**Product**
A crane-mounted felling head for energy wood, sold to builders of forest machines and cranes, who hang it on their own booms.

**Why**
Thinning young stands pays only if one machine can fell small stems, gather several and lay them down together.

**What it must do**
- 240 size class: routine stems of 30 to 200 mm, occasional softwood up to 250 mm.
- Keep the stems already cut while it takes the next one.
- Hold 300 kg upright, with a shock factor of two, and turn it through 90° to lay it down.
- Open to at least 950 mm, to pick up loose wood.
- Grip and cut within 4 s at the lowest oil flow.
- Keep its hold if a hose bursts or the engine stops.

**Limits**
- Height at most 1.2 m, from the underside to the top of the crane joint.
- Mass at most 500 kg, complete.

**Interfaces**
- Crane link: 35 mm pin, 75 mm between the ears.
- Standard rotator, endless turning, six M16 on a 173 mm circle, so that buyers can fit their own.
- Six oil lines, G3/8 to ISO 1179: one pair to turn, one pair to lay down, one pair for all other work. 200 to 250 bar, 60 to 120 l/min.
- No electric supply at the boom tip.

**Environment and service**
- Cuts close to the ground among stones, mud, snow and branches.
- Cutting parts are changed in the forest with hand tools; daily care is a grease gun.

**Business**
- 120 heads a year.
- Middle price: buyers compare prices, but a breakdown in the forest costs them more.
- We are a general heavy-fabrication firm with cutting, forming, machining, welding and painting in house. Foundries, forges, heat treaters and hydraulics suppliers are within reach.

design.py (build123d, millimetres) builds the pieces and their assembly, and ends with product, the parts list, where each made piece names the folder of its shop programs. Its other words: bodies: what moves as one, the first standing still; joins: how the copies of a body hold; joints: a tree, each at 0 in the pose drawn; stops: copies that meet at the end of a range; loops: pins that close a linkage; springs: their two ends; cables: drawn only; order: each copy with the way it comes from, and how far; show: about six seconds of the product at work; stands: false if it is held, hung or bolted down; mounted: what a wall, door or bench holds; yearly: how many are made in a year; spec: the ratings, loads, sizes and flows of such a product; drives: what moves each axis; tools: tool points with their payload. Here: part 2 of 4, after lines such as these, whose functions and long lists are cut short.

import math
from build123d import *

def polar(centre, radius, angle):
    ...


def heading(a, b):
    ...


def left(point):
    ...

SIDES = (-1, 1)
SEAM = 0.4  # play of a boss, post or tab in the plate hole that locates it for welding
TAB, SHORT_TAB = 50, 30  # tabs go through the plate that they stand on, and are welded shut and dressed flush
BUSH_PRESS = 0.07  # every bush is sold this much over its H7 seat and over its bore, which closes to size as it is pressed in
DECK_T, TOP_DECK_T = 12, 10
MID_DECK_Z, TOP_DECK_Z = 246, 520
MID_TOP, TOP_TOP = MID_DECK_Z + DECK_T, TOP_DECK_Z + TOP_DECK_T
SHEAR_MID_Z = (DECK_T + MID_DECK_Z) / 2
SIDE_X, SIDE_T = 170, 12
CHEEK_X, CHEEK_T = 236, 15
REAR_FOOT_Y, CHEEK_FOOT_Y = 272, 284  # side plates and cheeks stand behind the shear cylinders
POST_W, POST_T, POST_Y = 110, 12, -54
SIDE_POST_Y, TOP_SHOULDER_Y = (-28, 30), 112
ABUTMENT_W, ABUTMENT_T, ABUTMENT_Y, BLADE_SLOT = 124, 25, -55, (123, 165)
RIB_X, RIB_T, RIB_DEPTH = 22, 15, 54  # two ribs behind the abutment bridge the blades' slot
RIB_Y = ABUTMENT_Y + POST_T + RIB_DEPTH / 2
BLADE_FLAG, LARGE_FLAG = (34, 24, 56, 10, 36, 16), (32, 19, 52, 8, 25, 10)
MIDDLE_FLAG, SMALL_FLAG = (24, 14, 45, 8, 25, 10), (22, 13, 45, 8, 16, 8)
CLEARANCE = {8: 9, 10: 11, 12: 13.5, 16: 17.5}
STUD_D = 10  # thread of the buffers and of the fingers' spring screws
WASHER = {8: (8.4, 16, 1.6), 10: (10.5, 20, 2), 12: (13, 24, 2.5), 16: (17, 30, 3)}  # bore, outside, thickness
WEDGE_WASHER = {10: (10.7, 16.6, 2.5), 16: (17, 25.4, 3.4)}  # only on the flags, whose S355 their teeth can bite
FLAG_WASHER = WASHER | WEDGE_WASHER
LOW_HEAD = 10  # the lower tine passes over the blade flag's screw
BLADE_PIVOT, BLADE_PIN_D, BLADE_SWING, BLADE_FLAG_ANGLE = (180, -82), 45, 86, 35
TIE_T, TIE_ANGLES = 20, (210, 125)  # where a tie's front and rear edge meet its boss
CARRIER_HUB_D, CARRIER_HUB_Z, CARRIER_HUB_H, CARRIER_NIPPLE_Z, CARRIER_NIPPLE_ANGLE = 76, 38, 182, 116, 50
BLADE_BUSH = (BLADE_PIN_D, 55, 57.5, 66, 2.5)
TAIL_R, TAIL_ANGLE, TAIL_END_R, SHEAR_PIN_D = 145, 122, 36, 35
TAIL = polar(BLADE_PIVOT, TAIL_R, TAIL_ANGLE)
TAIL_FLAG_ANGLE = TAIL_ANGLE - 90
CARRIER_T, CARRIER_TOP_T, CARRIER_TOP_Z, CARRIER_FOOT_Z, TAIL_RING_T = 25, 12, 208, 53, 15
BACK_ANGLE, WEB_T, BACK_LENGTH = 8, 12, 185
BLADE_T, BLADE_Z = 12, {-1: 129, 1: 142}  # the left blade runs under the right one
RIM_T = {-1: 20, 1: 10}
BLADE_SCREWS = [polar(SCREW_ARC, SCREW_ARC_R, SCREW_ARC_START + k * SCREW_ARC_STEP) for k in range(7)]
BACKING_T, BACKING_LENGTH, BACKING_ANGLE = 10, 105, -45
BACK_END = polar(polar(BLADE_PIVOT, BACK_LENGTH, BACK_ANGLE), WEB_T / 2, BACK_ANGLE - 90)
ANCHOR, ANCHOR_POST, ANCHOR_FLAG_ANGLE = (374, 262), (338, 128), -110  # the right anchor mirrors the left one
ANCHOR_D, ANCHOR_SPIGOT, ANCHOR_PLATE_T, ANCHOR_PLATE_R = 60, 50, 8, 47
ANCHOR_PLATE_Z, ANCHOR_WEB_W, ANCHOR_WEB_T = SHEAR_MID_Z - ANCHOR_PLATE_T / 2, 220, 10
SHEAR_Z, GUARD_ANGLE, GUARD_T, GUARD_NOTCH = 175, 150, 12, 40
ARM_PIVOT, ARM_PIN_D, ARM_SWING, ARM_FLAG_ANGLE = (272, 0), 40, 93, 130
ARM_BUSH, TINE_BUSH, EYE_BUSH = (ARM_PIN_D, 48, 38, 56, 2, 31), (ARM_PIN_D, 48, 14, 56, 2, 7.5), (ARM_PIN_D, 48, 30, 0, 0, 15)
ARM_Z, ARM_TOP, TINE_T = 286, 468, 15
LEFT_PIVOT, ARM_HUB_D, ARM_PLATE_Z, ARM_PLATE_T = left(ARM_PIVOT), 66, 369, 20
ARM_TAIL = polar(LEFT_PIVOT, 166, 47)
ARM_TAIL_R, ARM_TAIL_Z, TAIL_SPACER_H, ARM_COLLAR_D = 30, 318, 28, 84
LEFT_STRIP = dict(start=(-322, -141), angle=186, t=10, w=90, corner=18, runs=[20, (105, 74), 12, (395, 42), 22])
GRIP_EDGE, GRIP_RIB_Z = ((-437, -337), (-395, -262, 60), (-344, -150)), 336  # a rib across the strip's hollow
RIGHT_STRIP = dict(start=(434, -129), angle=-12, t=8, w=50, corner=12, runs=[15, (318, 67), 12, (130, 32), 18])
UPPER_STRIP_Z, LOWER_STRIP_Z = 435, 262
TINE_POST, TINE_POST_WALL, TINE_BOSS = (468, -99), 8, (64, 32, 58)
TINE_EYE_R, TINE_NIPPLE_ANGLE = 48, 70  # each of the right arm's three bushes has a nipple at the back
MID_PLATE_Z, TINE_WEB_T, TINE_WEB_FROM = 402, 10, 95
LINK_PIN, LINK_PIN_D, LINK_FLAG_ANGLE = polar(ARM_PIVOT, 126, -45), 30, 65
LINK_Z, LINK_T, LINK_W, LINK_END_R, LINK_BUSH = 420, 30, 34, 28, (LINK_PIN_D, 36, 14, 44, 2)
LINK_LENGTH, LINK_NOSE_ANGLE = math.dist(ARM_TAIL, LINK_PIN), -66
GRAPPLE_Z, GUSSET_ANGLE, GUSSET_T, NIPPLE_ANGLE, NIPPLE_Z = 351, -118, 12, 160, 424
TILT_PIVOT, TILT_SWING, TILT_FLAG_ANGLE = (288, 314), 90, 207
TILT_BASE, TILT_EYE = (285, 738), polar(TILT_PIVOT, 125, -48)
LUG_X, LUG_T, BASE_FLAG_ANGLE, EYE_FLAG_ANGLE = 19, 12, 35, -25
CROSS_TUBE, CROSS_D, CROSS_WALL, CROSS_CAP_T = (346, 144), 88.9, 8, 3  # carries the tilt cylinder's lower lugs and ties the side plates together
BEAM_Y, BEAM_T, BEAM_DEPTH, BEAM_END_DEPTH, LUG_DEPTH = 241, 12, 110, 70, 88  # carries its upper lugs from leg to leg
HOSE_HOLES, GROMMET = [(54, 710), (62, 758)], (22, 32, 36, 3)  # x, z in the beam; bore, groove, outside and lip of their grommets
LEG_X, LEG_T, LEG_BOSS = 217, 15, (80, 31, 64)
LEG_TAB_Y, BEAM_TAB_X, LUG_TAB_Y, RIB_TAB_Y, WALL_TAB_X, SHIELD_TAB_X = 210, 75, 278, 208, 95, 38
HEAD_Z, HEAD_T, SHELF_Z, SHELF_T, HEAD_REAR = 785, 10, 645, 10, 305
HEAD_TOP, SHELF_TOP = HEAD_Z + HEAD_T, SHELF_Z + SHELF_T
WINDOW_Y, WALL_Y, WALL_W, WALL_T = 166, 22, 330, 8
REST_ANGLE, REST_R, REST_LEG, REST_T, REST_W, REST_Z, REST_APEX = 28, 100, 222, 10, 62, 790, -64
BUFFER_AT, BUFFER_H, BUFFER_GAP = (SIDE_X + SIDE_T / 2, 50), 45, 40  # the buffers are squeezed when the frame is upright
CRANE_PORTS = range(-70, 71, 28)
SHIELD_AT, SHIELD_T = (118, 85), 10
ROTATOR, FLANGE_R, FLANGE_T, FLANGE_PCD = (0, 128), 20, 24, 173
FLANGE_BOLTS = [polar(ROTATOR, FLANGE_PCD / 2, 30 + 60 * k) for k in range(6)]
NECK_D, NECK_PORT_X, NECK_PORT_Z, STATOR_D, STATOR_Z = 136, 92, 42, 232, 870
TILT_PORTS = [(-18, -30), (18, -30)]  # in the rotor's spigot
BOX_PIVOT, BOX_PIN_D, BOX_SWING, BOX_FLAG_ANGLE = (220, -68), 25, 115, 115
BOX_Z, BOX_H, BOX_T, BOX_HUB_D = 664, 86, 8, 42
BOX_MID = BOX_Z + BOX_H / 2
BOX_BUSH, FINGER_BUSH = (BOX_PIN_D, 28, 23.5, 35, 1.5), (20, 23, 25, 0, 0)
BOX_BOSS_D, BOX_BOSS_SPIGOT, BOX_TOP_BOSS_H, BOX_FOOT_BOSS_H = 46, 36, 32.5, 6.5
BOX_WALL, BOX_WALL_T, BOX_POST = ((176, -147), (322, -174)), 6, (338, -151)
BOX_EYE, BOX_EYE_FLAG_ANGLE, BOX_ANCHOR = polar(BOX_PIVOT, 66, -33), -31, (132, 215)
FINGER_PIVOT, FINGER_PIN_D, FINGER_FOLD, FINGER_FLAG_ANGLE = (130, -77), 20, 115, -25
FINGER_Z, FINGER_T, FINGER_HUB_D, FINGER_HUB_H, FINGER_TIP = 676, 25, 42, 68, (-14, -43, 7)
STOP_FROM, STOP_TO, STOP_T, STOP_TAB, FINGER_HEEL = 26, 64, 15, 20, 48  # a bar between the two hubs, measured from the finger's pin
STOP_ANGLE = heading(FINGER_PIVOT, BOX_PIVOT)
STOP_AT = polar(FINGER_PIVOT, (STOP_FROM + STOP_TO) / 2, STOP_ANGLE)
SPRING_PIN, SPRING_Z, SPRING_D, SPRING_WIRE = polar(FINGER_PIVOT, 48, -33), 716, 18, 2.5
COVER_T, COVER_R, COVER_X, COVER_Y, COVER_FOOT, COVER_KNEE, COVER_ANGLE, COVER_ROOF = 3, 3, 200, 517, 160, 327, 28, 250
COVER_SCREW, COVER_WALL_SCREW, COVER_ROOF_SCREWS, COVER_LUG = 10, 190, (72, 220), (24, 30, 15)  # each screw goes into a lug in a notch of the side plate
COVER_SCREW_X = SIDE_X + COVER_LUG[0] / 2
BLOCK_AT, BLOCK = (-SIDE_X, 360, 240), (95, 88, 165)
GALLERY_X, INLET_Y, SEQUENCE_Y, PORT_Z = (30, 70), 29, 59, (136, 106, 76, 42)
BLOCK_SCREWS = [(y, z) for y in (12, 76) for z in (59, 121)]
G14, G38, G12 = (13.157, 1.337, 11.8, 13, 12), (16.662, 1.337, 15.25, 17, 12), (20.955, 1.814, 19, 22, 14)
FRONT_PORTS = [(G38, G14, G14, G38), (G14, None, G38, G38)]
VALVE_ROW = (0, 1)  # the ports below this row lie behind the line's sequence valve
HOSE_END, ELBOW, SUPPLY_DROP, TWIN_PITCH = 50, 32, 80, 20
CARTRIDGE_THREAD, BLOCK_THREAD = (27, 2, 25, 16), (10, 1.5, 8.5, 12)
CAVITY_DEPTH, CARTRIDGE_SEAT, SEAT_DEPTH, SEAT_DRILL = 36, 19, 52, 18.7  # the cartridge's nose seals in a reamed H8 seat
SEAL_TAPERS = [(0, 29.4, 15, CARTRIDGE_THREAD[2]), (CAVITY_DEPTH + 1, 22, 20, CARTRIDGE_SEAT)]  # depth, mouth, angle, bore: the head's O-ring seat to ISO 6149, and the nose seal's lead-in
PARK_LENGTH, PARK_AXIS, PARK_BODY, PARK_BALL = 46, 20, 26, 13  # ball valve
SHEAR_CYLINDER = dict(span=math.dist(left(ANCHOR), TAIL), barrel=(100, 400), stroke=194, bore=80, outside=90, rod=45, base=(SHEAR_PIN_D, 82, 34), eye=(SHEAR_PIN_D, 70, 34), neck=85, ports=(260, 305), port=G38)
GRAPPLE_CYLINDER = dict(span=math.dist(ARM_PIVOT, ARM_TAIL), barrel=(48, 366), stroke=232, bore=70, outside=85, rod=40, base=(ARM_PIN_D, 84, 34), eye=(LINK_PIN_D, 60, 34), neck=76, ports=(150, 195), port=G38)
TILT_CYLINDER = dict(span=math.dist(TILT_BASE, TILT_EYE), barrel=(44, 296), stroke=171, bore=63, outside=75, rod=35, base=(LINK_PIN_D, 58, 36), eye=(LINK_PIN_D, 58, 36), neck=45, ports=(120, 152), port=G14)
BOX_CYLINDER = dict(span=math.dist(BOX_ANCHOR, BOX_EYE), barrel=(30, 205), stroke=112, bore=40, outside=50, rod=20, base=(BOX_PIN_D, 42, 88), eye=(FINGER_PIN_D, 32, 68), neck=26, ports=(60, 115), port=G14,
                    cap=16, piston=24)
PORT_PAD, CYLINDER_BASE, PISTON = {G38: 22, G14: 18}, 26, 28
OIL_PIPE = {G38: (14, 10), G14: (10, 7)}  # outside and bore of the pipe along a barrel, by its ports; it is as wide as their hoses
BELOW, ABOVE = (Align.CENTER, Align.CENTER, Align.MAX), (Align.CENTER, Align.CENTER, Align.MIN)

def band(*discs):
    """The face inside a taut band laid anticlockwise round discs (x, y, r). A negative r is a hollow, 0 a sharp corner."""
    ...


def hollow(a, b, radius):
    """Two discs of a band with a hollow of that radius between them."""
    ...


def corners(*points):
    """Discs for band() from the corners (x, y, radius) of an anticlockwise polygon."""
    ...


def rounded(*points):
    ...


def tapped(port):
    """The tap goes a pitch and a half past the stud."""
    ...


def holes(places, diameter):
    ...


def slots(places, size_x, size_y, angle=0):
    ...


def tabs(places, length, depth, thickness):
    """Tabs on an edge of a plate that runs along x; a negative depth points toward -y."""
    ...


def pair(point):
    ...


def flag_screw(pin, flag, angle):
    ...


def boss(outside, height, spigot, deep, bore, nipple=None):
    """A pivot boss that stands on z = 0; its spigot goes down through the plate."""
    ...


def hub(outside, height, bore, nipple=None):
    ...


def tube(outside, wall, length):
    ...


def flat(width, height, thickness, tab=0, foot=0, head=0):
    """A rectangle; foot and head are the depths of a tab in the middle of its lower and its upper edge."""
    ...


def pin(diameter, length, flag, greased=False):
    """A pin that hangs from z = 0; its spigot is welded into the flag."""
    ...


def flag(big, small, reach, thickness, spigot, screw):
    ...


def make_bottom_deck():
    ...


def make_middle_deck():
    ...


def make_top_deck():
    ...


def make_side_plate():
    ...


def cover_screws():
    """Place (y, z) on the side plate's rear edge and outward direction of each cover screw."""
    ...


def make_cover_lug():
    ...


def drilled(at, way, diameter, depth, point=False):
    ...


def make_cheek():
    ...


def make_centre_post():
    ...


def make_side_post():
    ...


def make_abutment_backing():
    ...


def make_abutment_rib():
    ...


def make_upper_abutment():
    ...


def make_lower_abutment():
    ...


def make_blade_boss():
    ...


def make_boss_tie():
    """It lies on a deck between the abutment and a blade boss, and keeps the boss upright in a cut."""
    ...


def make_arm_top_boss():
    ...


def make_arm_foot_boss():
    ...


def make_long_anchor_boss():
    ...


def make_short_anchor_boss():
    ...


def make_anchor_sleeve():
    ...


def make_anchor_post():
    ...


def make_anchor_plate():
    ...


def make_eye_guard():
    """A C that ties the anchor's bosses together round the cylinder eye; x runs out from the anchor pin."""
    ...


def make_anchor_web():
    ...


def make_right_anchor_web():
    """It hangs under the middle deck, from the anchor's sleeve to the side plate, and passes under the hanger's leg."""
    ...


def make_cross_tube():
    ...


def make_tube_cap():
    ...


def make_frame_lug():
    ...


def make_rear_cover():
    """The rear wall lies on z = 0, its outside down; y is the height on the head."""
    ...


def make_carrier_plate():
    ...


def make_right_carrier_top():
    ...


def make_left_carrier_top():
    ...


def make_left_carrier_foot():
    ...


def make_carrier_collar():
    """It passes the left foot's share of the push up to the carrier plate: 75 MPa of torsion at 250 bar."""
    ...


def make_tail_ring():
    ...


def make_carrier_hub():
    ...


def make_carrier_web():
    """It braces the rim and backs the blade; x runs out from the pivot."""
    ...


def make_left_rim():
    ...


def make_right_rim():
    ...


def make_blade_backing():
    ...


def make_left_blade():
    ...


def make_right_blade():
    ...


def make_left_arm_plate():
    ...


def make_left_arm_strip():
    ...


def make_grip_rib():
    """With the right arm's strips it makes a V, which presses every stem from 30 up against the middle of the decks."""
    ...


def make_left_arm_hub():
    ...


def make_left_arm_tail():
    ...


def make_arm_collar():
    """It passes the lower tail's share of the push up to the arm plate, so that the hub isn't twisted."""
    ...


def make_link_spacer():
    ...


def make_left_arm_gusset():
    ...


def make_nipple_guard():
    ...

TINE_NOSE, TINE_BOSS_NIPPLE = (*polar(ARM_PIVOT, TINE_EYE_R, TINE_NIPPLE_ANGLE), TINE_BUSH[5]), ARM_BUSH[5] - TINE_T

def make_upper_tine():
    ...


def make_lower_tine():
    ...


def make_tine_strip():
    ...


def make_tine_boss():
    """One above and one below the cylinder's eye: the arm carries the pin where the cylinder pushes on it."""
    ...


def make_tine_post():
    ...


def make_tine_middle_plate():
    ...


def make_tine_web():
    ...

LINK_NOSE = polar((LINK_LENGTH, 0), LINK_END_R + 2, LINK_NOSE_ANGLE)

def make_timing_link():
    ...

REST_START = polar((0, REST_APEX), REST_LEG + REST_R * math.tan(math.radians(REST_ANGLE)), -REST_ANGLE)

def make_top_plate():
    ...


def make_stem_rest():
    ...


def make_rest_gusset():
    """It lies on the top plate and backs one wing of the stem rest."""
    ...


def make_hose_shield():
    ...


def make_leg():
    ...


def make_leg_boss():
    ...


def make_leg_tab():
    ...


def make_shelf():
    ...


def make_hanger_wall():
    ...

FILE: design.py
def make_hanger_lug():
    screw, beam = flag_screw(TILT_BASE, MIDDLE_FLAG, BASE_FLAG_ANGLE), BEAM_Y + BEAM_T
    with BuildPart() as part:
        extrude(band((beam, HEAD_Z, 0), (beam, HEAD_Z - LUG_DEPTH, 0), (*TILT_BASE, 33), (*screw, 16), (HEAD_REAR, HEAD_Z, 0)), LUG_T)
        holes([TILT_BASE], LINK_PIN_D)
        holes([screw], MIDDLE_FLAG[5])
        tabs([(LUG_TAB_Y, HEAD_Z)], SHORT_TAB, HEAD_T, LUG_T)
    return part.part


def make_tilt_rib():
    """It continues a lug ahead of the beam, under the rotator's flange."""
    with BuildPart() as part:
        extrude(rounded((BEAM_Y, HEAD_Z), (168, HEAD_Z), (168, HEAD_Z - 25, 10), (BEAM_Y - 15, HEAD_Z - LUG_DEPTH, 10), (BEAM_Y, HEAD_Z - LUG_DEPTH)), LUG_T)
        tabs([(RIB_TAB_Y, HEAD_Z)], SHORT_TAB, HEAD_T, LUG_T)
    return part.part


def make_box_top_boss():
    return boss(BOX_BOSS_D, BOX_TOP_BOSS_H, BOX_BOSS_SPIGOT, HEAD_T, BOX_PIN_D)


def make_box_foot_boss():
    return boss(BOX_BOSS_D, BOX_FOOT_BOSS_H, BOX_BOSS_SPIGOT, SHELF_T, BOX_PIN_D)


# ---------------------------------------------------------------- accumulator
BOX_SCREWS = [flag_screw(FINGER_PIVOT, SMALL_FLAG, FINGER_FLAG_ANGLE), flag_screw(BOX_EYE, SMALL_FLAG, BOX_EYE_FLAG_ANGLE)]


def make_box_plate():
    with BuildPart() as part:
        extrude(band((126, -130, 10), (334, -160, 22), (*BOX_EYE, 30), (*BOX_PIVOT, 38), (*FINGER_PIVOT, 27)), BOX_T)
        holes([BOX_PIVOT], BOX_HUB_D + SEAM)
        holes([FINGER_PIVOT, BOX_EYE], FINGER_PIN_D)
        holes(BOX_SCREWS, 8)
        holes([BOX_POST], CLEARANCE[12])
        slots([STOP_AT], STOP_TAB, STOP_T, STOP_ANGLE)
    return part.part


def make_box_wall():
    return flat(round(math.dist(*BOX_WALL)), BOX_H - 2 * BOX_T, BOX_WALL_T)


def make_box_hub():
    return hub(BOX_HUB_D, BOX_H, BOX_BUSH[1])


def make_finger_stop():
    """The finger's tail lies flat on one face when it holds the bundle, at 30 MPa; its heel meets the other face."""
    return flat(STOP_TO - STOP_FROM, BOX_H - 2 * BOX_T, STOP_T, STOP_TAB, BOX_T, BOX_T)


def stop_face(reach, fold, side):
    """A corner of the finger that lies on one side of the stop when the finger is folded so far."""
    return (*polar(polar(FINGER_PIVOT, reach, STOP_ANGLE + fold), STOP_T / 2, STOP_ANGLE + fold + 90 * side), 0)


def make_finger():
    root = FINGER_HUB_D / 3
    belly = corners(polar(FINGER_TIP, FINGER_TIP[2], 235), (62, -102, 150), polar(SPRING_PIN, 14, -90))[1]
    with BuildPart() as part:
        extrude(band(belly, (*SPRING_PIN, 14), stop_face(STOP_TO - 2, 0, -1), stop_face(root, 0, -1), stop_face(root, FINGER_FOLD, 1), *hollow(stop_face(FINGER_HEEL, FINGER_FOLD, 1), FINGER_TIP, 85)), FINGER_T)
        holes([FINGER_PIVOT], FINGER_HUB_D + SEAM)
        holes([SPRING_PIN], STUD_D)
    return part.part


def make_finger_hub():
    return hub(FINGER_HUB_D, FINGER_HUB_H, FINGER_BUSH[1])


SPRING_ANGLE = heading(SPRING_PIN, BOX_POST)
SPRING_ENDS = polar(SPRING_PIN, -(STUD_D + SPRING_WIRE) / 2, SPRING_ANGLE), polar(BOX_POST, (12 + SPRING_WIRE) / 2, SPRING_ANGLE)
SPRING_LENGTH = math.dist(*SPRING_ENDS)


def make_finger_spring():
    hook = (SPRING_D - SPRING_WIRE) / 2
    with BuildPart() as part:
        with Locations((0, 0, 1.75 * hook)):
            add(tube(SPRING_D, SPRING_WIRE, SPRING_LENGTH - 3.5 * hook))
        with Locations(*(Pos(0, 0, z) * Rot(90, 0, 0) for z in (hook, SPRING_LENGTH - hook))):
            Torus(hook, SPRING_WIRE / 2)
        Box(2 * SPRING_D, 2 * SPRING_D, SPRING_LENGTH, align=ABOVE, mode=Mode.INTERSECT)
    return part.part


# ---------------------------------------------------------------- pins and flags
# diameter, length under the flag, flag
PINS = {"Blade pin": (BLADE_PIN_D, MID_TOP - 8, BLADE_FLAG), "Arm pin": (ARM_PIN_D, TOP_TOP - MID_DECK_Z - 2, LARGE_FLAG), "Anchor pin": (SHEAR_PIN_D, MID_TOP - 2, LARGE_FLAG),
        "Tilt pin": (ARM_PIN_D, CHEEK_X + CHEEK_T - SIDE_X + 3, LARGE_FLAG), "Right tail pin": (SHEAR_PIN_D, 103, MIDDLE_FLAG), "Left tail pin": (SHEAR_PIN_D, 78, MIDDLE_FLAG),
        "Arm tail pin": (LINK_PIN_D, ARM_TOP - ARM_TAIL_Z + 2, MIDDLE_FLAG), "Link pin": (LINK_PIN_D, ARM_TOP - MID_PLATE_Z, MIDDLE_FLAG),
        "Box pin": (BOX_PIN_D, HEAD_TOP - SHELF_Z, SMALL_FLAG), "Finger pin": (FINGER_PIN_D, BOX_H + 2, SMALL_FLAG)}


def make_blade_pin():
    return pin(*PINS["Blade pin"])


def make_arm_pin():
    return pin(*PINS["Arm pin"])


def make_anchor_pin():
    return pin(*PINS["Anchor pin"])


def make_tilt_pin():
    return pin(*PINS["Tilt pin"], greased=True)


def make_right_tail_pin():
    return pin(*PINS["Right tail pin"])


def make_left_tail_pin():
    return pin(*PINS["Left tail pin"])


def make_arm_tail_pin():
    return pin(*PINS["Arm tail pin"])


def make_link_pin():
    return pin(*PINS["Link pin"])


def make_box_pin():
    return pin(*PINS["Box pin"])


def make_finger_pin():
    return pin(*PINS["Finger pin"])


def make_blade_flag():
    return flag(*BLADE_FLAG)


def make_large_flag():
    return flag(*LARGE_FLAG)


def make_middle_flag():
    return flag(*MIDDLE_FLAG)


def make_small_flag():
    return flag(*SMALL_FLAG)


# ---------------------------------------------------------------- valve block
CAVITIES = [(x, BLOCK[1], PORT_Z[row]) for x, row in zip(GALLERY_X, VALVE_ROW)]


def block_holes():
    """Every drilled hole of the block: mouth, direction, thread (outside, pitch, tap drill) or None, drill, depth."""
    found = []
    for x, ports, row, rear in zip(GALLERY_X, FRONT_PORTS, VALVE_ROW, CAVITIES):
        top, foot = (x, INLET_Y, BLOCK[2]), (x, SEQUENCE_Y, 0)
        found += [(top, (0, 0, -1), G12, G12[2], 21), (top, (0, 0, -1), None, 12, BLOCK[2] - PORT_Z[row] + 4),  # supply gallery
                  (foot, (0, 0, 1), G38, G38[2], 18), (foot, (0, 0, 1), None, 12, PORT_Z[row]),  # gallery behind the sequence valve
                  (rear, (0, -1, 0), CARTRIDGE_THREAD, CARTRIDGE_THREAD[2], CAVITY_DEPTH), (rear, (0, -1, 0), None, SEAT_DRILL, SEAT_DEPTH + 1), (rear, (0, -1, 0), None, 12, BLOCK[1] - INLET_Y + 2)]
        for k, (z, port) in enumerate(zip(PORT_Z, ports)):
            if port:
                found += [((x, 0, z), (0, 1, 0), port, port[2], 17), ((x, 0, z), (0, 1, 0), None, 10, (INLET_Y if k <= row else SEQUENCE_Y) + 2)]
    return found + [((0, y, z), (1, 0, 0), BLOCK_THREAD, BLOCK_THREAD[2], 17) for y, z in BLOCK_SCREWS]


def taper_length(mouth, angle, bore):
    return (mouth - bore) / 2 / math.tan(math.radians(angle))


def make_valve_block():
    with BuildPart() as part:
        Box(*BLOCK, align=Align.MIN)
        for at, way, thread, drill, depth in block_holes():
            drilled(at, way, drill, depth, True)
            if thread:
                drilled(at, way, thread[0], tapped(thread))
        for x, y, z in CAVITIES:
            drilled((x, y, z), (0, -1, 0), CARTRIDGE_SEAT, SEAT_DEPTH)
            for depth, mouth, angle, bore in SEAL_TAPERS:
                with Locations(Plane((x, y - depth, z), z_dir=(0, -1, 0))):
                    Cone(mouth / 2, bore / 2, taper_length(mouth, angle, bore), align=ABOVE, mode=Mode.SUBTRACT)
    return part.part


# ---------------------------------------------------------------- bought parts
def hexagon(across, height, align=1):
    with BuildSketch(mode=Mode.PRIVATE) as sketch:
        RegularPolygon(across / 2, 6, major_radius=False)
    return Solid.extrude(sketch.face(), (0, 0, align * height))


ACROSS = {10: 16, 12: 18, 16: 24}


def make_cap_screw(d, length, head=None):
    head = head or d
    with BuildPart() as part:
        Cylinder({8: 13, 10: 16, 12: 18, 16: 24}[d] / 2, head, align=ABOVE)
        chamfer(part.edges().sort_by(Axis.Z)[-1], d / 12)
        Cylinder(d / 2, length, align=BELOW)
        add(Pos(0, 0, head) * hexagon({8: 6, 10: 8, 12: 10, 16: 14}[d], 0.55 * head, -1), mode=Mode.SUBTRACT)
    return part.part


def make_hex_bolt(d, length):
    with BuildPart() as part:
        add(hexagon(ACROSS[d], 0.625 * d))
        Cylinder(d / 2, length, align=BELOW)
    return part.part


def make_nut(d, height, collar=0):
    with BuildPart() as part:
        add(hexagon(ACROSS[d], height))
        if collar:
            Cylinder(ACROSS[d] * 0.46, collar, align=ABOVE)
        Hole(d / 2)
    return part.part


def make_washer(bore, outside, thickness):
    return tube(outside, (outside - bore) / 2, thickness)


def make_bush(bore, outside, length, flange, thickness, grease_hole=None):
    """The flange stands on z = 0, the shank points down."""
    with BuildPart() as part:
        Cylinder((outside + BUSH_PRESS) / 2, length, align=BELOW)
        if flange:
            Cylinder(flange / 2, thickness, align=ABOVE)
        Hole((bore + BUSH_PRESS) / 2)
        ends = part.edges().filter_by(GeomType.CIRCLE).group_by(Axis.Z)
        chamfer(ends[0] + ends[-1], 0.5)
        if grease_hole:
            drilled((0, 0, -grease_hole), (1, 0, 0), 5, outside)
    return part.part


def make_grease_nipple():
    with BuildPart() as part:
        add(hexagon(9, 4))
        Cylinder(4, 6, align=BELOW)
        Cylinder(2.2, 8, align=ABOVE)
        with Locations((0, 0, 9)):
            Sphere(3.25)
    return part.part


def make_buffer():
    with BuildPart() as part:
        Cone(20, 15, BUFFER_H, align=ABOVE)
        Cylinder(5, 10, align=BELOW)
    return part.part


def make_grommet():
    """It lies in the beam from z = 0 up."""
    bore, groove, outside, lip = GROMMET
    with BuildPart() as part:
        Cylinder(groove / 2, BEAM_T, align=ABOVE)
        with Locations((0, 0, -lip), (0, 0, BEAM_T)):
            Cylinder(outside / 2, lip, align=ABOVE)
        Hole(bore / 2)
    return part.part


def make_cartridge():
    with BuildPart() as part:
        add(hexagon(32, 22))
        Cylinder(8, 36, align=ABOVE)
        Cylinder(CARTRIDGE_THREAD[0] / 2, CARTRIDGE_THREAD[-1], align=BELOW)
        Cylinder(CARTRIDGE_SEAT / 2, SEAT_DEPTH - 2, align=BELOW)
    return part.part


PARK_SPINDLE = Plane.YZ.shift_origin((0, 0, PARK_AXIS))


def make_park_valve():
    """It bears on z = 0; its spindle points along +x."""
    with BuildPart() as part:
        Cylinder(G14[0] / 2, G14[-1], align=BELOW)
        add(hexagon(19, PARK_LENGTH))
        with Locations((0, 0, PARK_AXIS)):
            Box(PARK_BODY, PARK_BODY, PARK_BODY)
        with Locations(PARK_SPINDLE):
            Cylinder(PARK_BALL / 2, PARK_BALL + 0.1, mode=Mode.SUBTRACT)
            Cylinder(4.05, PARK_BODY, align=ABOVE, mode=Mode.SUBTRACT)
        Hole(3.5)
        drilled((0, 0, PARK_LENGTH), (0, 0, -1), G14[0], tapped(G14))
    return part.part


def make_park_lever():
    with BuildPart() as part:
        with Locations(PARK_SPINDLE):
            Cylinder(PARK_BALL / 2, PARK_BALL)
            Cylinder(4, PARK_BODY / 2 + 1, align=ABOVE)
        extrude(PARK_SPINDLE.offset(PARK_BODY / 2 + 0.5) * band((0, 0, 8), (0, 40, 5)), 4, dir=(1, 0, 0))
        Hole(3.5)
    return part.part


def hose_tail(bend, drop=ELBOW, aside=0):
    """Where a hose end's ferrule starts, and which way it points."""
    return Pos(0, aside, drop * bool(bend)) * Rot(0, bend, 0)


def make_hose_end(port, bend=0, drop=ELBOW, tails=(0,)):
    """Adapter, swivel nut and crimped ferrule in one; it bears on z = 0. An elbow bends toward +x, and a branch has two tails side by side."""
    d, *_, hose, stud = port
    with BuildPart() as part:
        Cylinder(d / 2, stud, align=BELOW)
        add(hexagon(hose + 5, 7))
        add(Pos(0, 0, 9) * hexagon(hose + 5, 11))
        Cylinder(hose / 2 - 1, drop, align=ABOVE)
        with Locations((0, 0, drop)):
            if len(tails) > 1:
                Box(hose, TWIN_PITCH + hose, hose)
                Cylinder(hose / 4 + 0.4, TWIN_PITCH + hose / 2 + 1, rotation=(90, 0, 0), mode=Mode.SUBTRACT)
            else:
                Sphere(hose / 2)
        with Locations(*(hose_tail(bend, drop, aside) for aside in tails)):
            Cylinder(hose / 2 - 1, HOSE_END, align=ABOVE)
            with Locations((0, 0, HOSE_END)):
                Cylinder(hose / 2 + 2, 28, align=BELOW)
            Cylinder(hose / 4, HOSE_END, align=ABOVE, mode=Mode.SUBTRACT)
        with Locations((0, 0, -stud)):
            Cylinder(hose / 4 + 0.2, drop + stud + 2, align=ABOVE, mode=Mode.SUBTRACT)
    return part.part


SWIVEL_REACH, SWIVEL_BEND, SWIVEL_TAIL = 72, 16, 62
GUARD_WALL, GUARD_GRIP, HOSE_GUARD_D, LOOP_GUARD_D = 1.5, 55, 25.7, 66.8
GUARD_PITCH, LOOP_PITCH = 36, 40


def make_swivel_elbow():
    with BuildPart() as part:
        Cylinder(G12[0] / 2, G12[-1], align=BELOW)
        add(hexagon(30, 10))
        with Locations((0, 0, 10)):
            Cylinder(17, 22, align=ABOVE)
        add(Pos(0, 0, 34) * hexagon(30, 14))
        with Locations((0, 0, 32)):
            Cone(14, 11, SWIVEL_REACH - 32, align=ABOVE)
        revolve(Plane.XY.offset(SWIVEL_REACH) * Face(Wire.make_circle(10)), Axis((SWIVEL_BEND, 0, SWIVEL_REACH), (0, 1, 0)), 90)
        with Locations(Plane((SWIVEL_BEND, 0, SWIVEL_REACH + SWIVEL_BEND), z_dir=(1, 0, 0))):
            Cylinder(13, SWIVEL_TAIL, align=ABOVE)
    return part.part


def make_barrel(barrel, stroke, bore, outside, rod, base, ports, port, cap=CYLINDER_BASE, piston=PISTON, **_):
    """Along +x from the base eye; both ports lie on one pad toward +y and feed the ends through a welded pipe."""
    start, end = barrel
    pipe_d, way = OIL_PIPE[port]
    floor, gland, pipe = start + cap, start + cap + piston + stroke + 1, (outside + pipe_d) / 2 - 1
    inlets = floor - way / 2, gland + way / 2
    with BuildPart() as part:
        with Locations(Plane.YZ.offset(start)):
            Cylinder(outside / 2, end - start, align=ABOVE)
        ends = part.edges().filter_by(GeomType.CIRCLE).sort_by(Axis.X)
        fillet(ends[0], outside / 6)
        chamfer(part.edges().filter_by(GeomType.CIRCLE).sort_by(Axis.X)[-1], 4)
        with Locations(Plane.YZ.offset(end - 16), Plane.YZ.offset(end - 24)):
            Torus(outside / 2, 1.2, mode=Mode.SUBTRACT)  # seams of the screwed gland
        Cylinder(base[1] / 2, base[2])
        Box(start + 2, 0.6 * min(base[1], outside), min(base[2], 0.6 * outside) - 2, align=(Align.MIN, Align.CENTER, Align.CENTER))
        Hole(base[0] / 2)
        with Locations((sum(ports) / 2, 0)):
            Box(ports[1] - ports[0] + 34, outside / 2 + PORT_PAD[port], 32, align=(Align.CENTER, Align.MIN, Align.CENTER))
        with Locations(Plane.YZ.offset(inlets[0]) * Pos(pipe, 0)):
            Cylinder(pipe_d / 2, inlets[1] - inlets[0], align=ABOVE)
        with Locations(*((inlet, 0) for inlet in inlets)):
            Box(pipe_d + 2, pipe + pipe_d / 2 + 1, pipe_d + 2, align=(Align.CENTER, Align.MIN, Align.CENTER))
        drilled((floor, 0, 0), (1, 0, 0), bore, gland - floor)
        drilled((floor - 7, 0, 0), (1, 0, 0), bore - 8, gland - floor + 14)
        drilled((floor, 0, 0), (1, 0, 0), rod + 0.1, end - start)
        for x, inlet in zip(ports, inlets):
            drilled((x, outside / 2 + PORT_PAD[port], 0), (0, -1, 0), port[0], tapped(port))
            drilled((x, pipe - way / 2 - 0.5, 0), (0, 1, 0), port[2], PORT_PAD[port])
            drilled((min(x, inlet), pipe, 0), (1, 0, 0), way, abs(x - inlet))
            drilled((inlet, pipe + way / 2 + 0.5, 0), (0, -1, 0), way + 1, pipe + way / 2 - rod / 2 - 2)
    return part.part


def make_rod(span, barrel, stroke, bore, rod, eye, neck, extended=False, cap=CYLINDER_BASE, piston=PISTON, **_):
    start = barrel[0] + cap + 0.5 + stroke * extended
    with BuildPart() as part:
        with Locations(Plane.YZ.offset(start)):
            Cylinder(bore / 2 - 0.05, piston, align=ABOVE)
            Cylinder(rod / 2, span - start - neck, align=ABOVE)
        with Locations((span, 0)):
            Cylinder(eye[1] / 2, eye[2])
            Box(neck + 2, 0.7 * rod, min(0.7 * rod, eye[2] - 2), align=(Align.MAX, Align.CENTER, Align.CENTER))
            Hole(eye[0] / 2)
    return part.part


def make_rotator_rotor():
    """The flange stands on z = 0."""
    neck = STATOR_Z - HEAD_TOP
    with BuildPart() as part:
        extrude(band(*((x - ROTATOR[0], y - ROTATOR[1], FLANGE_R) for x, y in FLANGE_BOLTS)), FLANGE_T)
        Cylinder(50, 6, align=BELOW)
        Cylinder(NECK_D / 2, neck - 1, align=ABOVE)
        Box(2 * NECK_PORT_X, 44, NECK_PORT_Z + 19, align=ABOVE)
        Cylinder(50, neck + 85, align=ABOVE)
        with Locations((0, 0, neck + 25)):
            Cylinder(78, 45, align=ABOVE)  # vane rotor on its thrust bearing
        holes([(x - ROTATOR[0], y - ROTATOR[1]) for x, y in FLANGE_BOLTS], CLEARANCE[16])
        for side in SIDES:
            drilled((side * NECK_PORT_X, 0, NECK_PORT_Z), (-side, 0, 0), G12[0], tapped(G12))
        for port in TILT_PORTS:
            drilled((*port, -6), (0, 0, 1), G14[0], tapped(G14))
    return part.part


def make_rotator_stator():
    """Its underside is z = 0."""
    with BuildPart() as part:
        Cylinder(STATOR_D / 2, 49, align=ABOVE)
        Cylinder(STATOR_D / 2 - 6, 95, align=ABOVE)
        chamfer(part.edges().filter_by(GeomType.CIRCLE).filter_by(lambda e: e.radius > STATOR_D / 2 - 1), 2)
        with Locations((0, 0, 95)):
            Cone(STATOR_D / 2 - 6, 72, 28, align=ABOVE)
        with PolarLocations(STATOR_D / 2 - 7, 12):
            with Locations((0, 0, 49)):
                Cylinder(6, 44, align=ABOVE)
        with PolarLocations(STATOR_D / 2 - 16, 12, start_angle=15):
            Cylinder(9, 11, align=BELOW)  # heads of the case screws
        for side in SIDES:  # ears for the crane link: 35 pin, 75 between them
            extrude(Plane.YZ.offset(side * 37.5) * band((-50, 110, 0), (50, 110, 0), (0, 180, 36)), 22, dir=(side, 0, 0))
        with Locations(Plane.YZ.shift_origin((0, 0, 180))):
            Hole(17.5)
        with Locations((0, 85, 100)):
            Box(170, 50, 36, align=ABOVE)  # pad for the crane's six hoses, G3/8 to ISO 1179
        for x in CRANE_PORTS:
            drilled((x, 110, 120), (0, -1, 0), G38[0], tapped(G38))
        Cylinder(50.05, 86, align=ABOVE, mode=Mode.SUBTRACT)
        with Locations((0, 0, 24.95)):
            Cylinder(78.5, 45.1, align=ABOVE, mode=Mode.SUBTRACT)
    return part.part


def make_spiral_guard(path, inside, pitch, start=(0, 0, 1)):
    """A plastic strip wound round a hose's path; start is the side on which it begins and ends."""
    turns = round(path.length / pitch) - 1
    rails, side = [[], [], [], []], Vector(start)
    for k in range(12 * turns + 1):
        places = [(k / 12 + step) / (turns + 1) for step in (0.04, 0.96)]
        along = path % places[0]
        side = (side - along * side.dot(along)).normalized()
        out = side.rotate(Axis((0, 0, 0), along), 30 * k)
        for rail, (place, radius) in zip(rails, ((places[0], 0), (places[1], 0), (places[1], GUARD_WALL), (places[0], GUARD_WALL))):
            way = path % place
            rail.append(path @ place + (out - way * out.dot(way)).normalized() * (inside / 2 + radius))
    faces = []
    for k in range(0, 12 * turns, 12):
        curves = [Edge.make_spline(rail[k:k + 13], parameters=list(range(13))) for rail in rails]
        faces += [Face.make_surface_from_curves(a, b) for a, b in zip(curves, curves[1:] + curves[:1])]
    caps = [Face.make_surface_from_curves(Edge.make_line(rails[0][k], rails[1][k]), Edge.make_line(rails[3][k], rails[2][k])) for k in (0, -1)]
    return Solid(Shell(faces + caps)).fix()


# ---------------------------------------------------------------- places
UP, DOWN, FRONT, BACK, RIGHT, LEFT = (0, 0, 1), (0, 0, -1), (0, -1, 0), (0, 1, 0), (1, 0, 0), (-1, 0, 0)
OVER, FLIP = Rot(0, 180, 0), Rot(180, 0, 0)


def at(point, z, angle=0):
    return Pos(*point, z) * Rot(0, 0, angle)


def sided(side, point):
    return point if side > 0 else left(point)


def sided_angle(side, angle):
    return angle if side > 0 else 180 - angle


def turned_over(side, z):
    """The left copy of something drawn for the right side: turned over about the height z."""
    return Location() if side > 0 else Pos(0, 0, 2 * z) * OVER


def lying(side, z, thickness):
    return turned_over(side, z + thickness / 2) * Pos(0, 0, z)


def upright(side, x, thickness):
    """A plate drawn in y and z whose inner face stands x from the middle."""
    return Plane.YZ.offset(x if side > 0 else -x - thickness).location


def facing(x, y, z):
    """A plate that stands on z with its back at y."""
    return Pos(x, y, z) * Plane.XZ.location


def radial(point, z, angle, thickness):
    return at(point, z, angle) * facing(0, thickness / 2, 0)


def pointing(point, way, across=None):
    return Plane(point, x_dir=across, z_dir=way).location


def way_of(angle):
    return (*polar((0, 0), 1, angle), 0)


def on_side(side, x, point, angle=0):
    """On an upright face x from the middle, looking outward."""
    return pointing((side * x, *point), (side, 0, 0), (0, *polar((0, 0), 1, angle)))


def strip_place(start, angle, hand, z):
    return pointing((*start, z), way_of(angle + 90 * hand), way_of(angle))


def spot(place, x=0, y=0, z=0):
    return tuple(round(v, 3) for v in (place * Pos(x, y, z)).position)


def direction(place, way=UP):
    return tuple(round(v, 5) for v in Vector(spot(place, *(1000 * v for v in way))).sub(Vector(spot(place))).normalized())


ANCHOR_PLACES = [Location(), turned_over(-1, SHEAR_MID_Z)]  # the left stack as drawn, the right one turned over
BOX_PLACES = [turned_over(side, BOX_MID) for side in SIDES]
SHEAR_PLACES = [place * at(left(ANCHOR), SHEAR_Z, heading(left(ANCHOR), TAIL)) for place in reversed(ANCHOR_PLACES)]  # the first drives the left blade
GRAPPLE_ANGLE = heading(ARM_PIVOT, ARM_TAIL)
GRAPPLE_PLACE = at(ARM_PIVOT, GRAPPLE_Z, GRAPPLE_ANGLE) * FLIP
TILT_PLACE = on_side(-1, 0, TILT_BASE, heading(TILT_BASE, TILT_EYE))
BOX_CYLINDER_PLACES = [place * at(BOX_ANCHOR, BOX_MID, heading(BOX_ANCHOR, BOX_EYE)) * FLIP for place in BOX_PLACES]
LINK_PLACE = at(ARM_TAIL, LINK_Z, heading(ARM_TAIL, LINK_PIN))
LINK_NOSE_PLACE = LINK_PLACE * pointing((*LINK_NOSE, LINK_T / 2), way_of(LINK_NOSE_ANGLE))
LINK_END_PLACE = LINK_PLACE * pointing((-LINK_END_R, 0, LINK_T / 2), LEFT)
TINE_BOSS_PLACES = [at(ARM_PIVOT, ARM_Z + TINE_T, TINE_NIPPLE_ANGLE), at(ARM_PIVOT, MID_PLATE_Z, TINE_NIPPLE_ANGLE) * FLIP]
TINE_NOSE_PLACES = [*(place * pointing((TINE_BOSS[0] / 2, 0, TINE_BOSS_NIPPLE), RIGHT) for place in TINE_BOSS_PLACES), at(TINE_NOSE[:2], ARM_TOP - TINE_BUSH[5], TINE_NIPPLE_ANGLE) * pointing((0, 0, 0), RIGHT)]
HUB_NOSE_PLACE = pointing((*polar(LEFT_PIVOT, ARM_HUB_D / 2, NIPPLE_ANGLE), NIPPLE_Z), way_of(NIPPLE_ANGLE))
CARRIER_HUB_PLACES = [at(sided(side, BLADE_PIVOT), CARRIER_HUB_Z, sided_angle(side, CARRIER_NIPPLE_ANGLE)) for side in SIDES]
COVER_PLACE = Pos(0, COVER_Y + COVER_T, 0) * Plane.XZ.location
ROTOR_PLACE = at(ROTATOR, HEAD_TOP)
SPRING_PLACES = [place * pointing((*SPRING_ENDS[0], SPRING_Z), way_of(SPRING_ANGLE), way_of(SPRING_ANGLE + 90)) for place in BOX_PLACES]
SWIVEL_PLACES = [ROTOR_PLACE * pointing((side * NECK_PORT_X, 0, NECK_PORT_Z), (side, 0, 0), BACK) for side in SIDES]

# Each flag lies on the plate that its screw goes into; the pin hangs from it
PIN_PLACES = {
    "Blade pin": [at(sided(s, BLADE_PIVOT), MID_TOP, sided_angle(s, BLADE_FLAG_ANGLE)) for s in SIDES],
    "Arm pin": [at(sided(s, ARM_PIVOT), TOP_TOP, sided_angle(s, ARM_FLAG_ANGLE)) for s in SIDES],
    "Anchor pin": [at(sided(s, ANCHOR), MID_TOP, sided_angle(s, ANCHOR_FLAG_ANGLE)) for s in SIDES],
    "Tilt pin": [on_side(s, CHEEK_X + CHEEK_T, TILT_PIVOT, TILT_FLAG_ANGLE) for s in SIDES],
    "Right tail pin": [at(TAIL, CARRIER_TOP_Z + CARRIER_TOP_T, TAIL_FLAG_ANGLE)],
    "Left tail pin": [at(left(TAIL), BLADE_Z[-1], 180 - TAIL_FLAG_ANGLE)],
    "Arm tail pin": [at(ARM_TAIL, ARM_TOP, heading(ARM_TAIL, LEFT_PIVOT))],
    "Link pin": [at(LINK_PIN, ARM_TOP, LINK_FLAG_ANGLE), on_side(1, LUG_X + LUG_T, TILT_EYE, EYE_FLAG_ANGLE), on_side(-1, LUG_X + LUG_T, TILT_BASE, BASE_FLAG_ANGLE)],
    "Box pin": [at(sided(s, BOX_PIVOT), HEAD_TOP, sided_angle(s, BOX_FLAG_ANGLE)) for s in SIDES] + [pointing((*sided(s, BOX_ANCHOR), SHELF_Z), DOWN, FRONT) for s in SIDES],
    "Finger pin": [at(sided(s, point), BOX_Z + BOX_H, sided_angle(s, angle)) for point, angle in ((FINGER_PIVOT, FINGER_FLAG_ANGLE), (BOX_EYE, BOX_EYE_FLAG_ANGLE)) for s in SIDES]}
FLAG_NAMES = {BLADE_FLAG: "Blade flag", LARGE_FLAG: "Large flag", MIDDLE_FLAG: "Middle flag", SMALL_FLAG: "Small flag"}
FLAGGED = {sizes: [(f"{name}-{k}", place) for name, places in PIN_PLACES.items() if PINS[name][2] == sizes for k, place in enumerate(places, 1)] for sizes in FLAG_NAMES}


def flag_places(sizes, x=0, z=0):
    return [place * Pos(x, 0, z) for _, place in FLAGGED[sizes]]


def keeper_places(sizes, on_washer=True):
    return flag_places(sizes, sizes[2], sizes[3] + on_washer * FLAG_WASHER[sizes[5]][2])


def cylinder_ports(place, sizes, across=UP):
    return [place * pointing((x, sizes["outside"] / 2 + PORT_PAD[sizes["port"]], 0), BACK, across) for x in sizes["ports"]]


def block_port(line, which):
    """which: "inlet", "foot", "valve", or the row of a front port."""
    x = GALLERY_X[line]
    local = {"inlet": ((x, INLET_Y, BLOCK[2]), UP, BACK), "foot": ((x, SEQUENCE_Y, 0), DOWN), "valve": ((x, BLOCK[1], PORT_Z[VALVE_ROW[line]]), BACK)}.get(which) or ((x, 0, PORT_Z[which]), FRONT, RIGHT)
    return Pos(*BLOCK_AT) * pointing(*local)


SUPPLY_ELBOWS = [block_port(line, "inlet") for line in (0, 1)]
# In each pair of ports on a cylinder the first feeds its cap side, the second its rod side
WORK_ENDS = [block_port(0, 0), block_port(1, 2), block_port(0, 3), block_port(1, 3), block_port(0, "foot"), block_port(1, "foot")]
WORK_ELBOWS = [*cylinder_ports(SHEAR_PLACES[0], SHEAR_CYLINDER, DOWN), *cylinder_ports(SHEAR_PLACES[1], SHEAR_CYLINDER, DOWN),
               *(port * Rot(0, 0, turn) for port, turn in zip(cylinder_ports(GRAPPLE_PLACE, GRAPPLE_CYLINDER, RIGHT), (35, 0)))]
SMALL_ENDS = [block_port(0, 2), block_port(0, 1), *(ROTOR_PLACE * pointing((*port, -6), DOWN) for port in TILT_PORTS), *cylinder_ports(TILT_PLACE, TILT_CYLINDER)]
SMALL_ELBOWS = [port * Rot(0, 0, -side * turn) for side, place in zip(SIDES, BOX_CYLINDER_PLACES) for port, turn in zip(cylinder_ports(place, BOX_CYLINDER, LEFT), (0, 25))]
PARK_PLACE = block_port(1, 0)
BRANCH_PLACE, BRANCH_TAILS = PARK_PLACE * Pos(0, 0, PARK_LENGTH) * Rot(0, 0, 90), (TWIN_PITCH / 2, -TWIN_PITCH / 2)
BLOCK_SCREW_PLACES = [on_side(-1, SIDE_X + SIDE_T, (BLOCK_AT[1] + y, BLOCK_AT[2] + z)) for y, z in BLOCK_SCREWS]
COVER_LUG_PLACES = [pointing((s * COVER_SCREW_X, *polar(point, -COVER_LUG[2], angle)), (0, *polar((0, 0), 1, angle)), RIGHT) for point, angle in cover_screws() for s in SIDES]
COVER_SCREW_PLACES = [place * Pos(0, 0, COVER_LUG[2] + COVER_T) for place in COVER_LUG_PLACES]
GROMMET_PLACES = [facing(s * x, BEAM_Y + BEAM_T, z) for s in SIDES for x, z in HOSE_HOLES]

# The hose loop behind the hanger leans toward the valve block; the two supply hoses run to it from the rotator
LOOP_CENTRE, LOOP_LEAN, LOOP_R, LOOP_ANGLES, LOOP_TAIL, LOOP_TWIST = (-140, 526, 698), 5, 110, (68, -38), 126, 12
LOOP_PLANE = Plane(LOOP_CENTRE, x_dir=BACK, z_dir=Vector(RIGHT).rotate(Axis.Y, -LOOP_LEAN))
LOOP_TOP, LOOP_MIDDLE, LOOP_KNEE = (polar((0, 0), LOOP_R, angle) for angle in (LOOP_ANGLES[0], sum(LOOP_ANGLES) / 2, LOOP_ANGLES[1]))
LOOP = LOOP_PLANE * Wire([Edge.make_three_point_arc(LOOP_TOP, LOOP_MIDDLE, LOOP_KNEE), Edge.make_line(LOOP_KNEE, polar(LOOP_KNEE, LOOP_TAIL, LOOP_ANGLES[1] - 90))])


def in_loop(along, across, out):
    way = LOOP % along
    return LOOP @ along + (LOOP_PLANE.z_dir * across + LOOP_PLANE.z_dir.cross(way) * out).rotate(Axis((0, 0, 0), way), -LOOP_TWIST)


SUPPLY_LAY, LINE_LAYS = (19.2, 0), [(-13, -22.5), (0, -9), (0, -23), (13, -22.5)]  # where the thick and the thin hoses lie in the loop's guard
LOOP_STEPS, GUARDED = [k / 12 for k in range(13)], 8  # the thick hoses keep their own guards for so many steps into the loop
SUPPLY_WAYS = [[(-178, 330, 837), (-173, 460, 828)], [(158, 274, 837), (60, 343, 836), (-50, 404, 835), (-110, 474, 830)]]


def supply_path(side, place, way):
    lay = [in_loop(t, side * SUPPLY_LAY[0], SUPPLY_LAY[1]) for t in LOOP_STEPS[:GUARDED + 1]]
    ferrule = Vector(spot(place, SWIVEL_BEND + SWIVEL_TAIL, 0, SWIVEL_REACH + SWIVEL_BEND))
    return Wire([Edge.make_spline([ferrule, *way, lay[0]], tangents=[BACK, LOOP % 0], scale=False), Edge.make_spline(lay, tangents=[LOOP % 0, LOOP % LOOP_STEPS[GUARDED]], scale=False)])


SUPPLY_PATHS = [supply_path(*each) for each in zip(SIDES, SWIVEL_PLACES, SUPPLY_WAYS)]
GUARD_PATHS = [Wire([Edge.make_line(path @ 0 + Vector(FRONT) * GUARD_GRIP, path @ 0), *path.edges()]) for path in SUPPLY_PATHS]  # each guard starts on its hose's ferrule


if __name__ == "__main__":
    bottom_deck, middle_deck, top_deck, side_plate, cheek = make_bottom_deck(), make_middle_deck(), make_top_deck(), make_side_plate(), make_cheek()
    blade_boss, boss_tie, arm_top_boss, arm_foot_boss = make_blade_boss(), make_boss_tie(), make_arm_top_boss(), make_arm_foot_boss()
    long_boss, short_boss, sleeve, anchor_post = make_long_anchor_boss(), make_short_anchor_boss(), make_anchor_sleeve(), make_anchor_post()
    anchor_plate, eye_guard, anchor_web, frame_lug, tube_cap = make_anchor_plate(), make_eye_guard(), make_anchor_web(), make_frame_lug(), make_tube_cap()
    carrier_hub, carrier_plate, carrier_web, backing, tail_ring = make_carrier_hub(), make_carrier_plate(), make_carrier_web(), make_blade_backing(), make_tail_ring()
    arm_tail, tine_strip, nipple_guard, rest_gusset = make_left_arm_tail(), make_tine_strip(), make_nipple_guard(), make_rest_gusset()
    leg, leg_boss, leg_tab, hanger_lug, box_top_boss, box_foot_boss = make_leg(), make_leg_boss(), make_leg_tab(), make_hanger_lug(), make_box_top_boss(), make_box_foot_boss()
    box_plate, box_wall, box_hub, finger, finger_hub, spring = make_box_plate(), make_box_wall(), make_box_hub(), make_finger(), make_finger_hub(), make_finger_spring()
    blade_pin, arm_pin, anchor_pin, tilt_pin, link_pin, box_pin, finger_pin = make_blade_pin(), make_arm_pin(), make_anchor_pin(), make_tilt_pin(), make_link_pin(), make_box_pin(), make_finger_pin()
    blade_flag, large_flag, middle_flag, small_flag = make_blade_flag(), make_large_flag(), make_middle_flag(), make_small_flag()
    rib, tine_boss, tilt_rib, grommet, cover_lug, finger_stop = make_abutment_rib(), make_tine_boss(), make_tilt_rib(), make_grommet(), make_cover_lug(), make_finger_stop()
    blade_bush, arm_bush, link_bush, box_bush, finger_bush = (make_bush(*sizes) for sizes in (BLADE_BUSH, ARM_BUSH, LINK_BUSH, BOX_BUSH, FINGER_BUSH))
    shear_barrel, shear_rod, box_barrel, box_rod = make_barrel(**SHEAR_CYLINDER), make_rod(**SHEAR_CYLINDER), make_barrel(**BOX_CYLINDER), make_rod(**BOX_CYLINDER, extended=True)
    m16x25, m16x35, m12x110, m10x16, m10x20, m10x25, m10x45, m8x20 = (make_cap_screw(*sizes) for sizes in ((16, 25), (16, 35), (12, 110), (10, 16), (10, 20), (10, 25), (10, 45), (8, 20)))
    m16x65, nut16, nut12, nut10 = make_hex_bolt(16, 65), make_nut(16, 14.8, 19.1), make_nut(12, 10.8, 14.4), make_nut(10, 5)
    washer8, washer10, washer12, washer16, wedge10, wedge16 = (make_washer(*sizes) for sizes in (*WASHER.values(), *WEDGE_WASHER.values()))
    low_m16x25 = make_cap_screw(16, 25, LOW_HEAD)
    nipple, buffer, cartridge, swivel = make_grease_nipple(), make_buffer(), make_cartridge(), make_swivel_elbow()
    supply_elbow, work_end, work_elbow, small_end, small_elbow = make_hose_end(G12, 90, SUPPLY_DROP), make_hose_end(G38), make_hose_end(G38, 90), make_hose_end(G14), make_hose_end(G14, 90)
    tilt_seats = [on_side(s, LEG_X + LEG_T, TILT_PIVOT) for s in SIDES]
    box_pins = pair(BOX_PIVOT) + pair(BOX_ANCHOR)
    screw_seats = {s: [at(sided(s, point), BLADE_Z[s] + BLADE_T + RIM_T[s]) for point in BLADE_SCREWS] for s in SIDES}
    flange_seats = [place for point in FLANGE_BOLTS for place in (at(point, HEAD_Z) * OVER, at(point, HEAD_TOP + FLANGE_T))]
    # The spring posts carry no clamp load: their self-locking nuts are only run up, and the box's wall keeps its plates apart
    post_seats = [place for point in pair(BOX_POST) for place in (at(point, BOX_Z + BOX_H), at(point, BOX_Z) * OVER)]
    assembly = Compound(children=[
        at(ROTATOR, STATOR_Z) * make_rotator_stator(),  # Rotator stator-1
        ROTOR_PLACE * make_rotator_rotor(),  # Rotator rotor-1
        Location() * bottom_deck,  # Bottom deck-1
        Pos(0, 0, MID_DECK_Z) * middle_deck,  # Middle deck-1
        Pos(0, 0, TOP_DECK_Z) * top_deck,  # Top deck-1
        *[upright(s, SIDE_X, SIDE_T) * side_plate for s in SIDES],  # Side plate
        *[upright(s, CHEEK_X, CHEEK_T) * cheek for s in SIDES],  # Cheek
        facing(0, POST_Y, MID_TOP) * make_centre_post(),  # Centre post-1
        upright(-1, SIDE_X, SIDE_T) * Pos(sum(SIDE_POST_Y) / 2, MID_TOP) * make_side_post(),  # Side post-1
        facing(0, ABUTMENT_Y + POST_T, DECK_T) * make_abutment_backing(),  # Abutment backing-1
        *[upright(s, RIB_X, RIB_T) * Pos(RIB_Y, DECK_T) * rib for s in SIDES],  # Abutment rib
        facing(0, ABUTMENT_Y, BLADE_SLOT[1]) * make_upper_abutment(),  # Upper abutment-1
        facing(0, ABUTMENT_Y, DECK_T) * make_lower_abutment(),  # Lower abutment-1
        *[place * at(point, DECK_T) * blade_boss for place in ANCHOR_PLACES for point in pair(BLADE_PIVOT)],  # Blade boss
        *[place * lying(s, DECK_T, TIE_T) * boss_tie for place in ANCHOR_PLACES for s in SIDES],  # Boss tie
        *[at(point, TOP_DECK_Z) * OVER * arm_top_boss for point in pair(ARM_PIVOT)],  # Arm top boss
        *[at(point, MID_TOP) * arm_foot_boss for point in pair(ARM_PIVOT)],  # Arm foot boss
        *[place * at(left(ANCHOR), MID_DECK_Z) * OVER * long_boss for place in ANCHOR_PLACES],  # Long anchor boss
        *[place * at(left(ANCHOR), ANCHOR_PLATE_Z + ANCHOR_PLATE_T) * short_boss for place in ANCHOR_PLACES],  # Short anchor boss
        *[place * at(left(ANCHOR), DECK_T) * sleeve for place in ANCHOR_PLACES],  # Anchor sleeve
        *[at(point, 0) * anchor_post for point in pair(ANCHOR_POST)],  # Anchor post
        *[place * Pos(0, 0, ANCHOR_PLATE_Z) * anchor_plate for place in ANCHOR_PLACES],  # Anchor plate
        *[place * radial(left(ANCHOR), 0, GUARD_ANGLE, GUARD_T) * eye_guard for place in ANCHOR_PLACES],  # Eye guard
        facing(0, REAR_FOOT_Y, 0) * anchor_web,  # Anchor web-1
        facing(0, REAR_FOOT_Y, 0) * make_right_anchor_web(),  # Right anchor web-1
        on_side(1, -SIDE_X - SIDE_T, CROSS_TUBE) * make_cross_tube(),  # Cross tube-1
        *[on_side(s, SIDE_X + SIDE_T - CROSS_CAP_T, CROSS_TUBE) * tube_cap for s in SIDES],  # Tube cap
        *[upright(s, LUG_X, LUG_T) * frame_lug for s in SIDES],  # Frame lug
        *[place * cover_lug for place in COVER_LUG_PLACES],  # Cover lug
        COVER_PLACE * make_rear_cover(),  # Rear cover-1
        Pos(*BLOCK_AT) * make_valve_block(),  # Valve block-1
        *[place * carrier_hub for place in CARRIER_HUB_PLACES],  # Carrier hub
        *[lying(s, BLADE_Z[s] - CARRIER_T, CARRIER_T) * carrier_plate for s in SIDES],  # Carrier plate
        *[radial(sided(s, BLADE_PIVOT), 0, sided_angle(s, BACK_ANGLE), WEB_T) * carrier_web for s in SIDES],  # Carrier web
        lying(-1, CARRIER_TOP_Z, CARRIER_TOP_T) * make_left_carrier_top(),  # Left carrier top-1
        lying(1, CARRIER_TOP_Z, CARRIER_TOP_T) * make_right_carrier_top(),  # Right carrier top-1
        lying(-1, CARRIER_FOOT_Z, CARRIER_TOP_T) * make_left_carrier_foot(),  # Left carrier foot-1
        at(left(BLADE_PIVOT), CARRIER_FOOT_Z + CARRIER_TOP_T) * make_carrier_collar(),  # Carrier collar-1
        *[at(TAIL, z) * tail_ring for z in (BLADE_Z[1], CARRIER_TOP_Z - TAIL_RING_T)],  # Tail ring
        lying(-1, BLADE_Z[-1] + BLADE_T, RIM_T[-1]) * make_left_rim(),  # Left rim-1
        lying(1, BLADE_Z[1] + BLADE_T, RIM_T[1]) * make_right_rim(),  # Right rim-1
        *[radial(sided(s, polar(polar(BACK_END, BACKING_LENGTH / 2 + 7, BACKING_ANGLE), BACKING_T / 2, BACKING_ANGLE + 90)), BLADE_Z[s] - 6, sided_angle(s, BACKING_ANGLE), BACKING_T) * backing for s in SIDES],  # Blade backing
        Pos(0, 0, BLADE_Z[-1]) * make_left_blade(),  # Left blade-1
        Pos(0, 0, BLADE_Z[1]) * make_right_blade(),  # Right blade-1
        at(LEFT_PIVOT, ARM_Z, NIPPLE_ANGLE) * make_left_arm_hub(),  # Left arm hub-1
        Pos(0, 0, ARM_PLATE_Z) * make_left_arm_plate(),  # Left arm plate-1
        strip_place(LEFT_STRIP["start"], LEFT_STRIP["angle"], 1, ARM_PLATE_Z + ARM_PLATE_T / 2) * make_left_arm_strip(),  # Left arm strip-1
        Pos(0, 0, GRIP_RIB_Z) * make_grip_rib(),  # Grip rib-1
        *[Pos(0, 0, z) * arm_tail for z in (ARM_TAIL_Z, ARM_TOP - TINE_T)],  # Left arm tail
        at(ARM_TAIL, ARM_PLATE_Z + ARM_PLATE_T) * make_link_spacer(),  # Link spacer-1
        at(LEFT_PIVOT, ARM_TAIL_Z + TINE_T) * make_arm_collar(),  # Arm collar-1
        radial(LEFT_PIVOT, ARM_PLATE_Z + ARM_PLATE_T, GUSSET_ANGLE, GUSSET_T) * make_left_arm_gusset(),  # Left arm gusset-1
        *[place * nipple_guard for place in (HUB_NOSE_PLACE, LINK_NOSE_PLACE)],  # Nipple guard
        Pos(0, 0, ARM_TOP - TINE_T) * make_upper_tine(),  # Upper tine-1
        Pos(0, 0, ARM_Z) * make_lower_tine(),  # Lower tine-1
        *[strip_place(RIGHT_STRIP["start"], RIGHT_STRIP["angle"], -1, z + RIGHT_STRIP["w"] / 2) * tine_strip for z in (LOWER_STRIP_Z, UPPER_STRIP_Z)],  # Tine strip
        *[place * tine_boss for place in TINE_BOSS_PLACES],  # Tine boss
        at(TINE_POST, ARM_Z + TINE_T) * make_tine_post(),  # Tine post-1
        Pos(0, 0, MID_PLATE_Z) * make_tine_middle_plate(),  # Tine middle plate-1
        radial(ARM_PIVOT, ARM_Z + TINE_T, heading(ARM_PIVOT, TINE_POST), TINE_WEB_T) * make_tine_web(),  # Tine web-1
        LINK_PLACE * make_timing_link(),  # Timing link-1
        Pos(0, 0, HEAD_Z) * make_top_plate(),  # Top plate-1
        strip_place(left(REST_START), REST_ANGLE, -1, REST_Z + REST_W / 2) * make_stem_rest(),  # Stem rest-1
        *[lying(s, HEAD_TOP, HEAD_T) * rest_gusset for s in SIDES],  # Rest gusset
        facing(*SHIELD_AT, HEAD_TOP) * make_hose_shield(),  # Hose shield-1
        *[upright(s, LEG_X, LEG_T) * leg for s in SIDES],  # Leg
        *[on_side(s, LEG_X, TILT_PIVOT) * OVER * leg_boss for s in SIDES],  # Leg boss
        *[pointing((s * (LEG_X + 6), *polar((341, 568), 2, 106.3)), (0, *polar((0, 0), 1, 16.3)), (-1, 0, 0)) * leg_tab for s in SIDES],  # Leg tab
        Pos(0, 0, SHELF_Z) * make_shelf(),  # Shelf-1
        facing(0, WALL_Y, SHELF_TOP) * make_hanger_wall(),  # Hanger wall-1
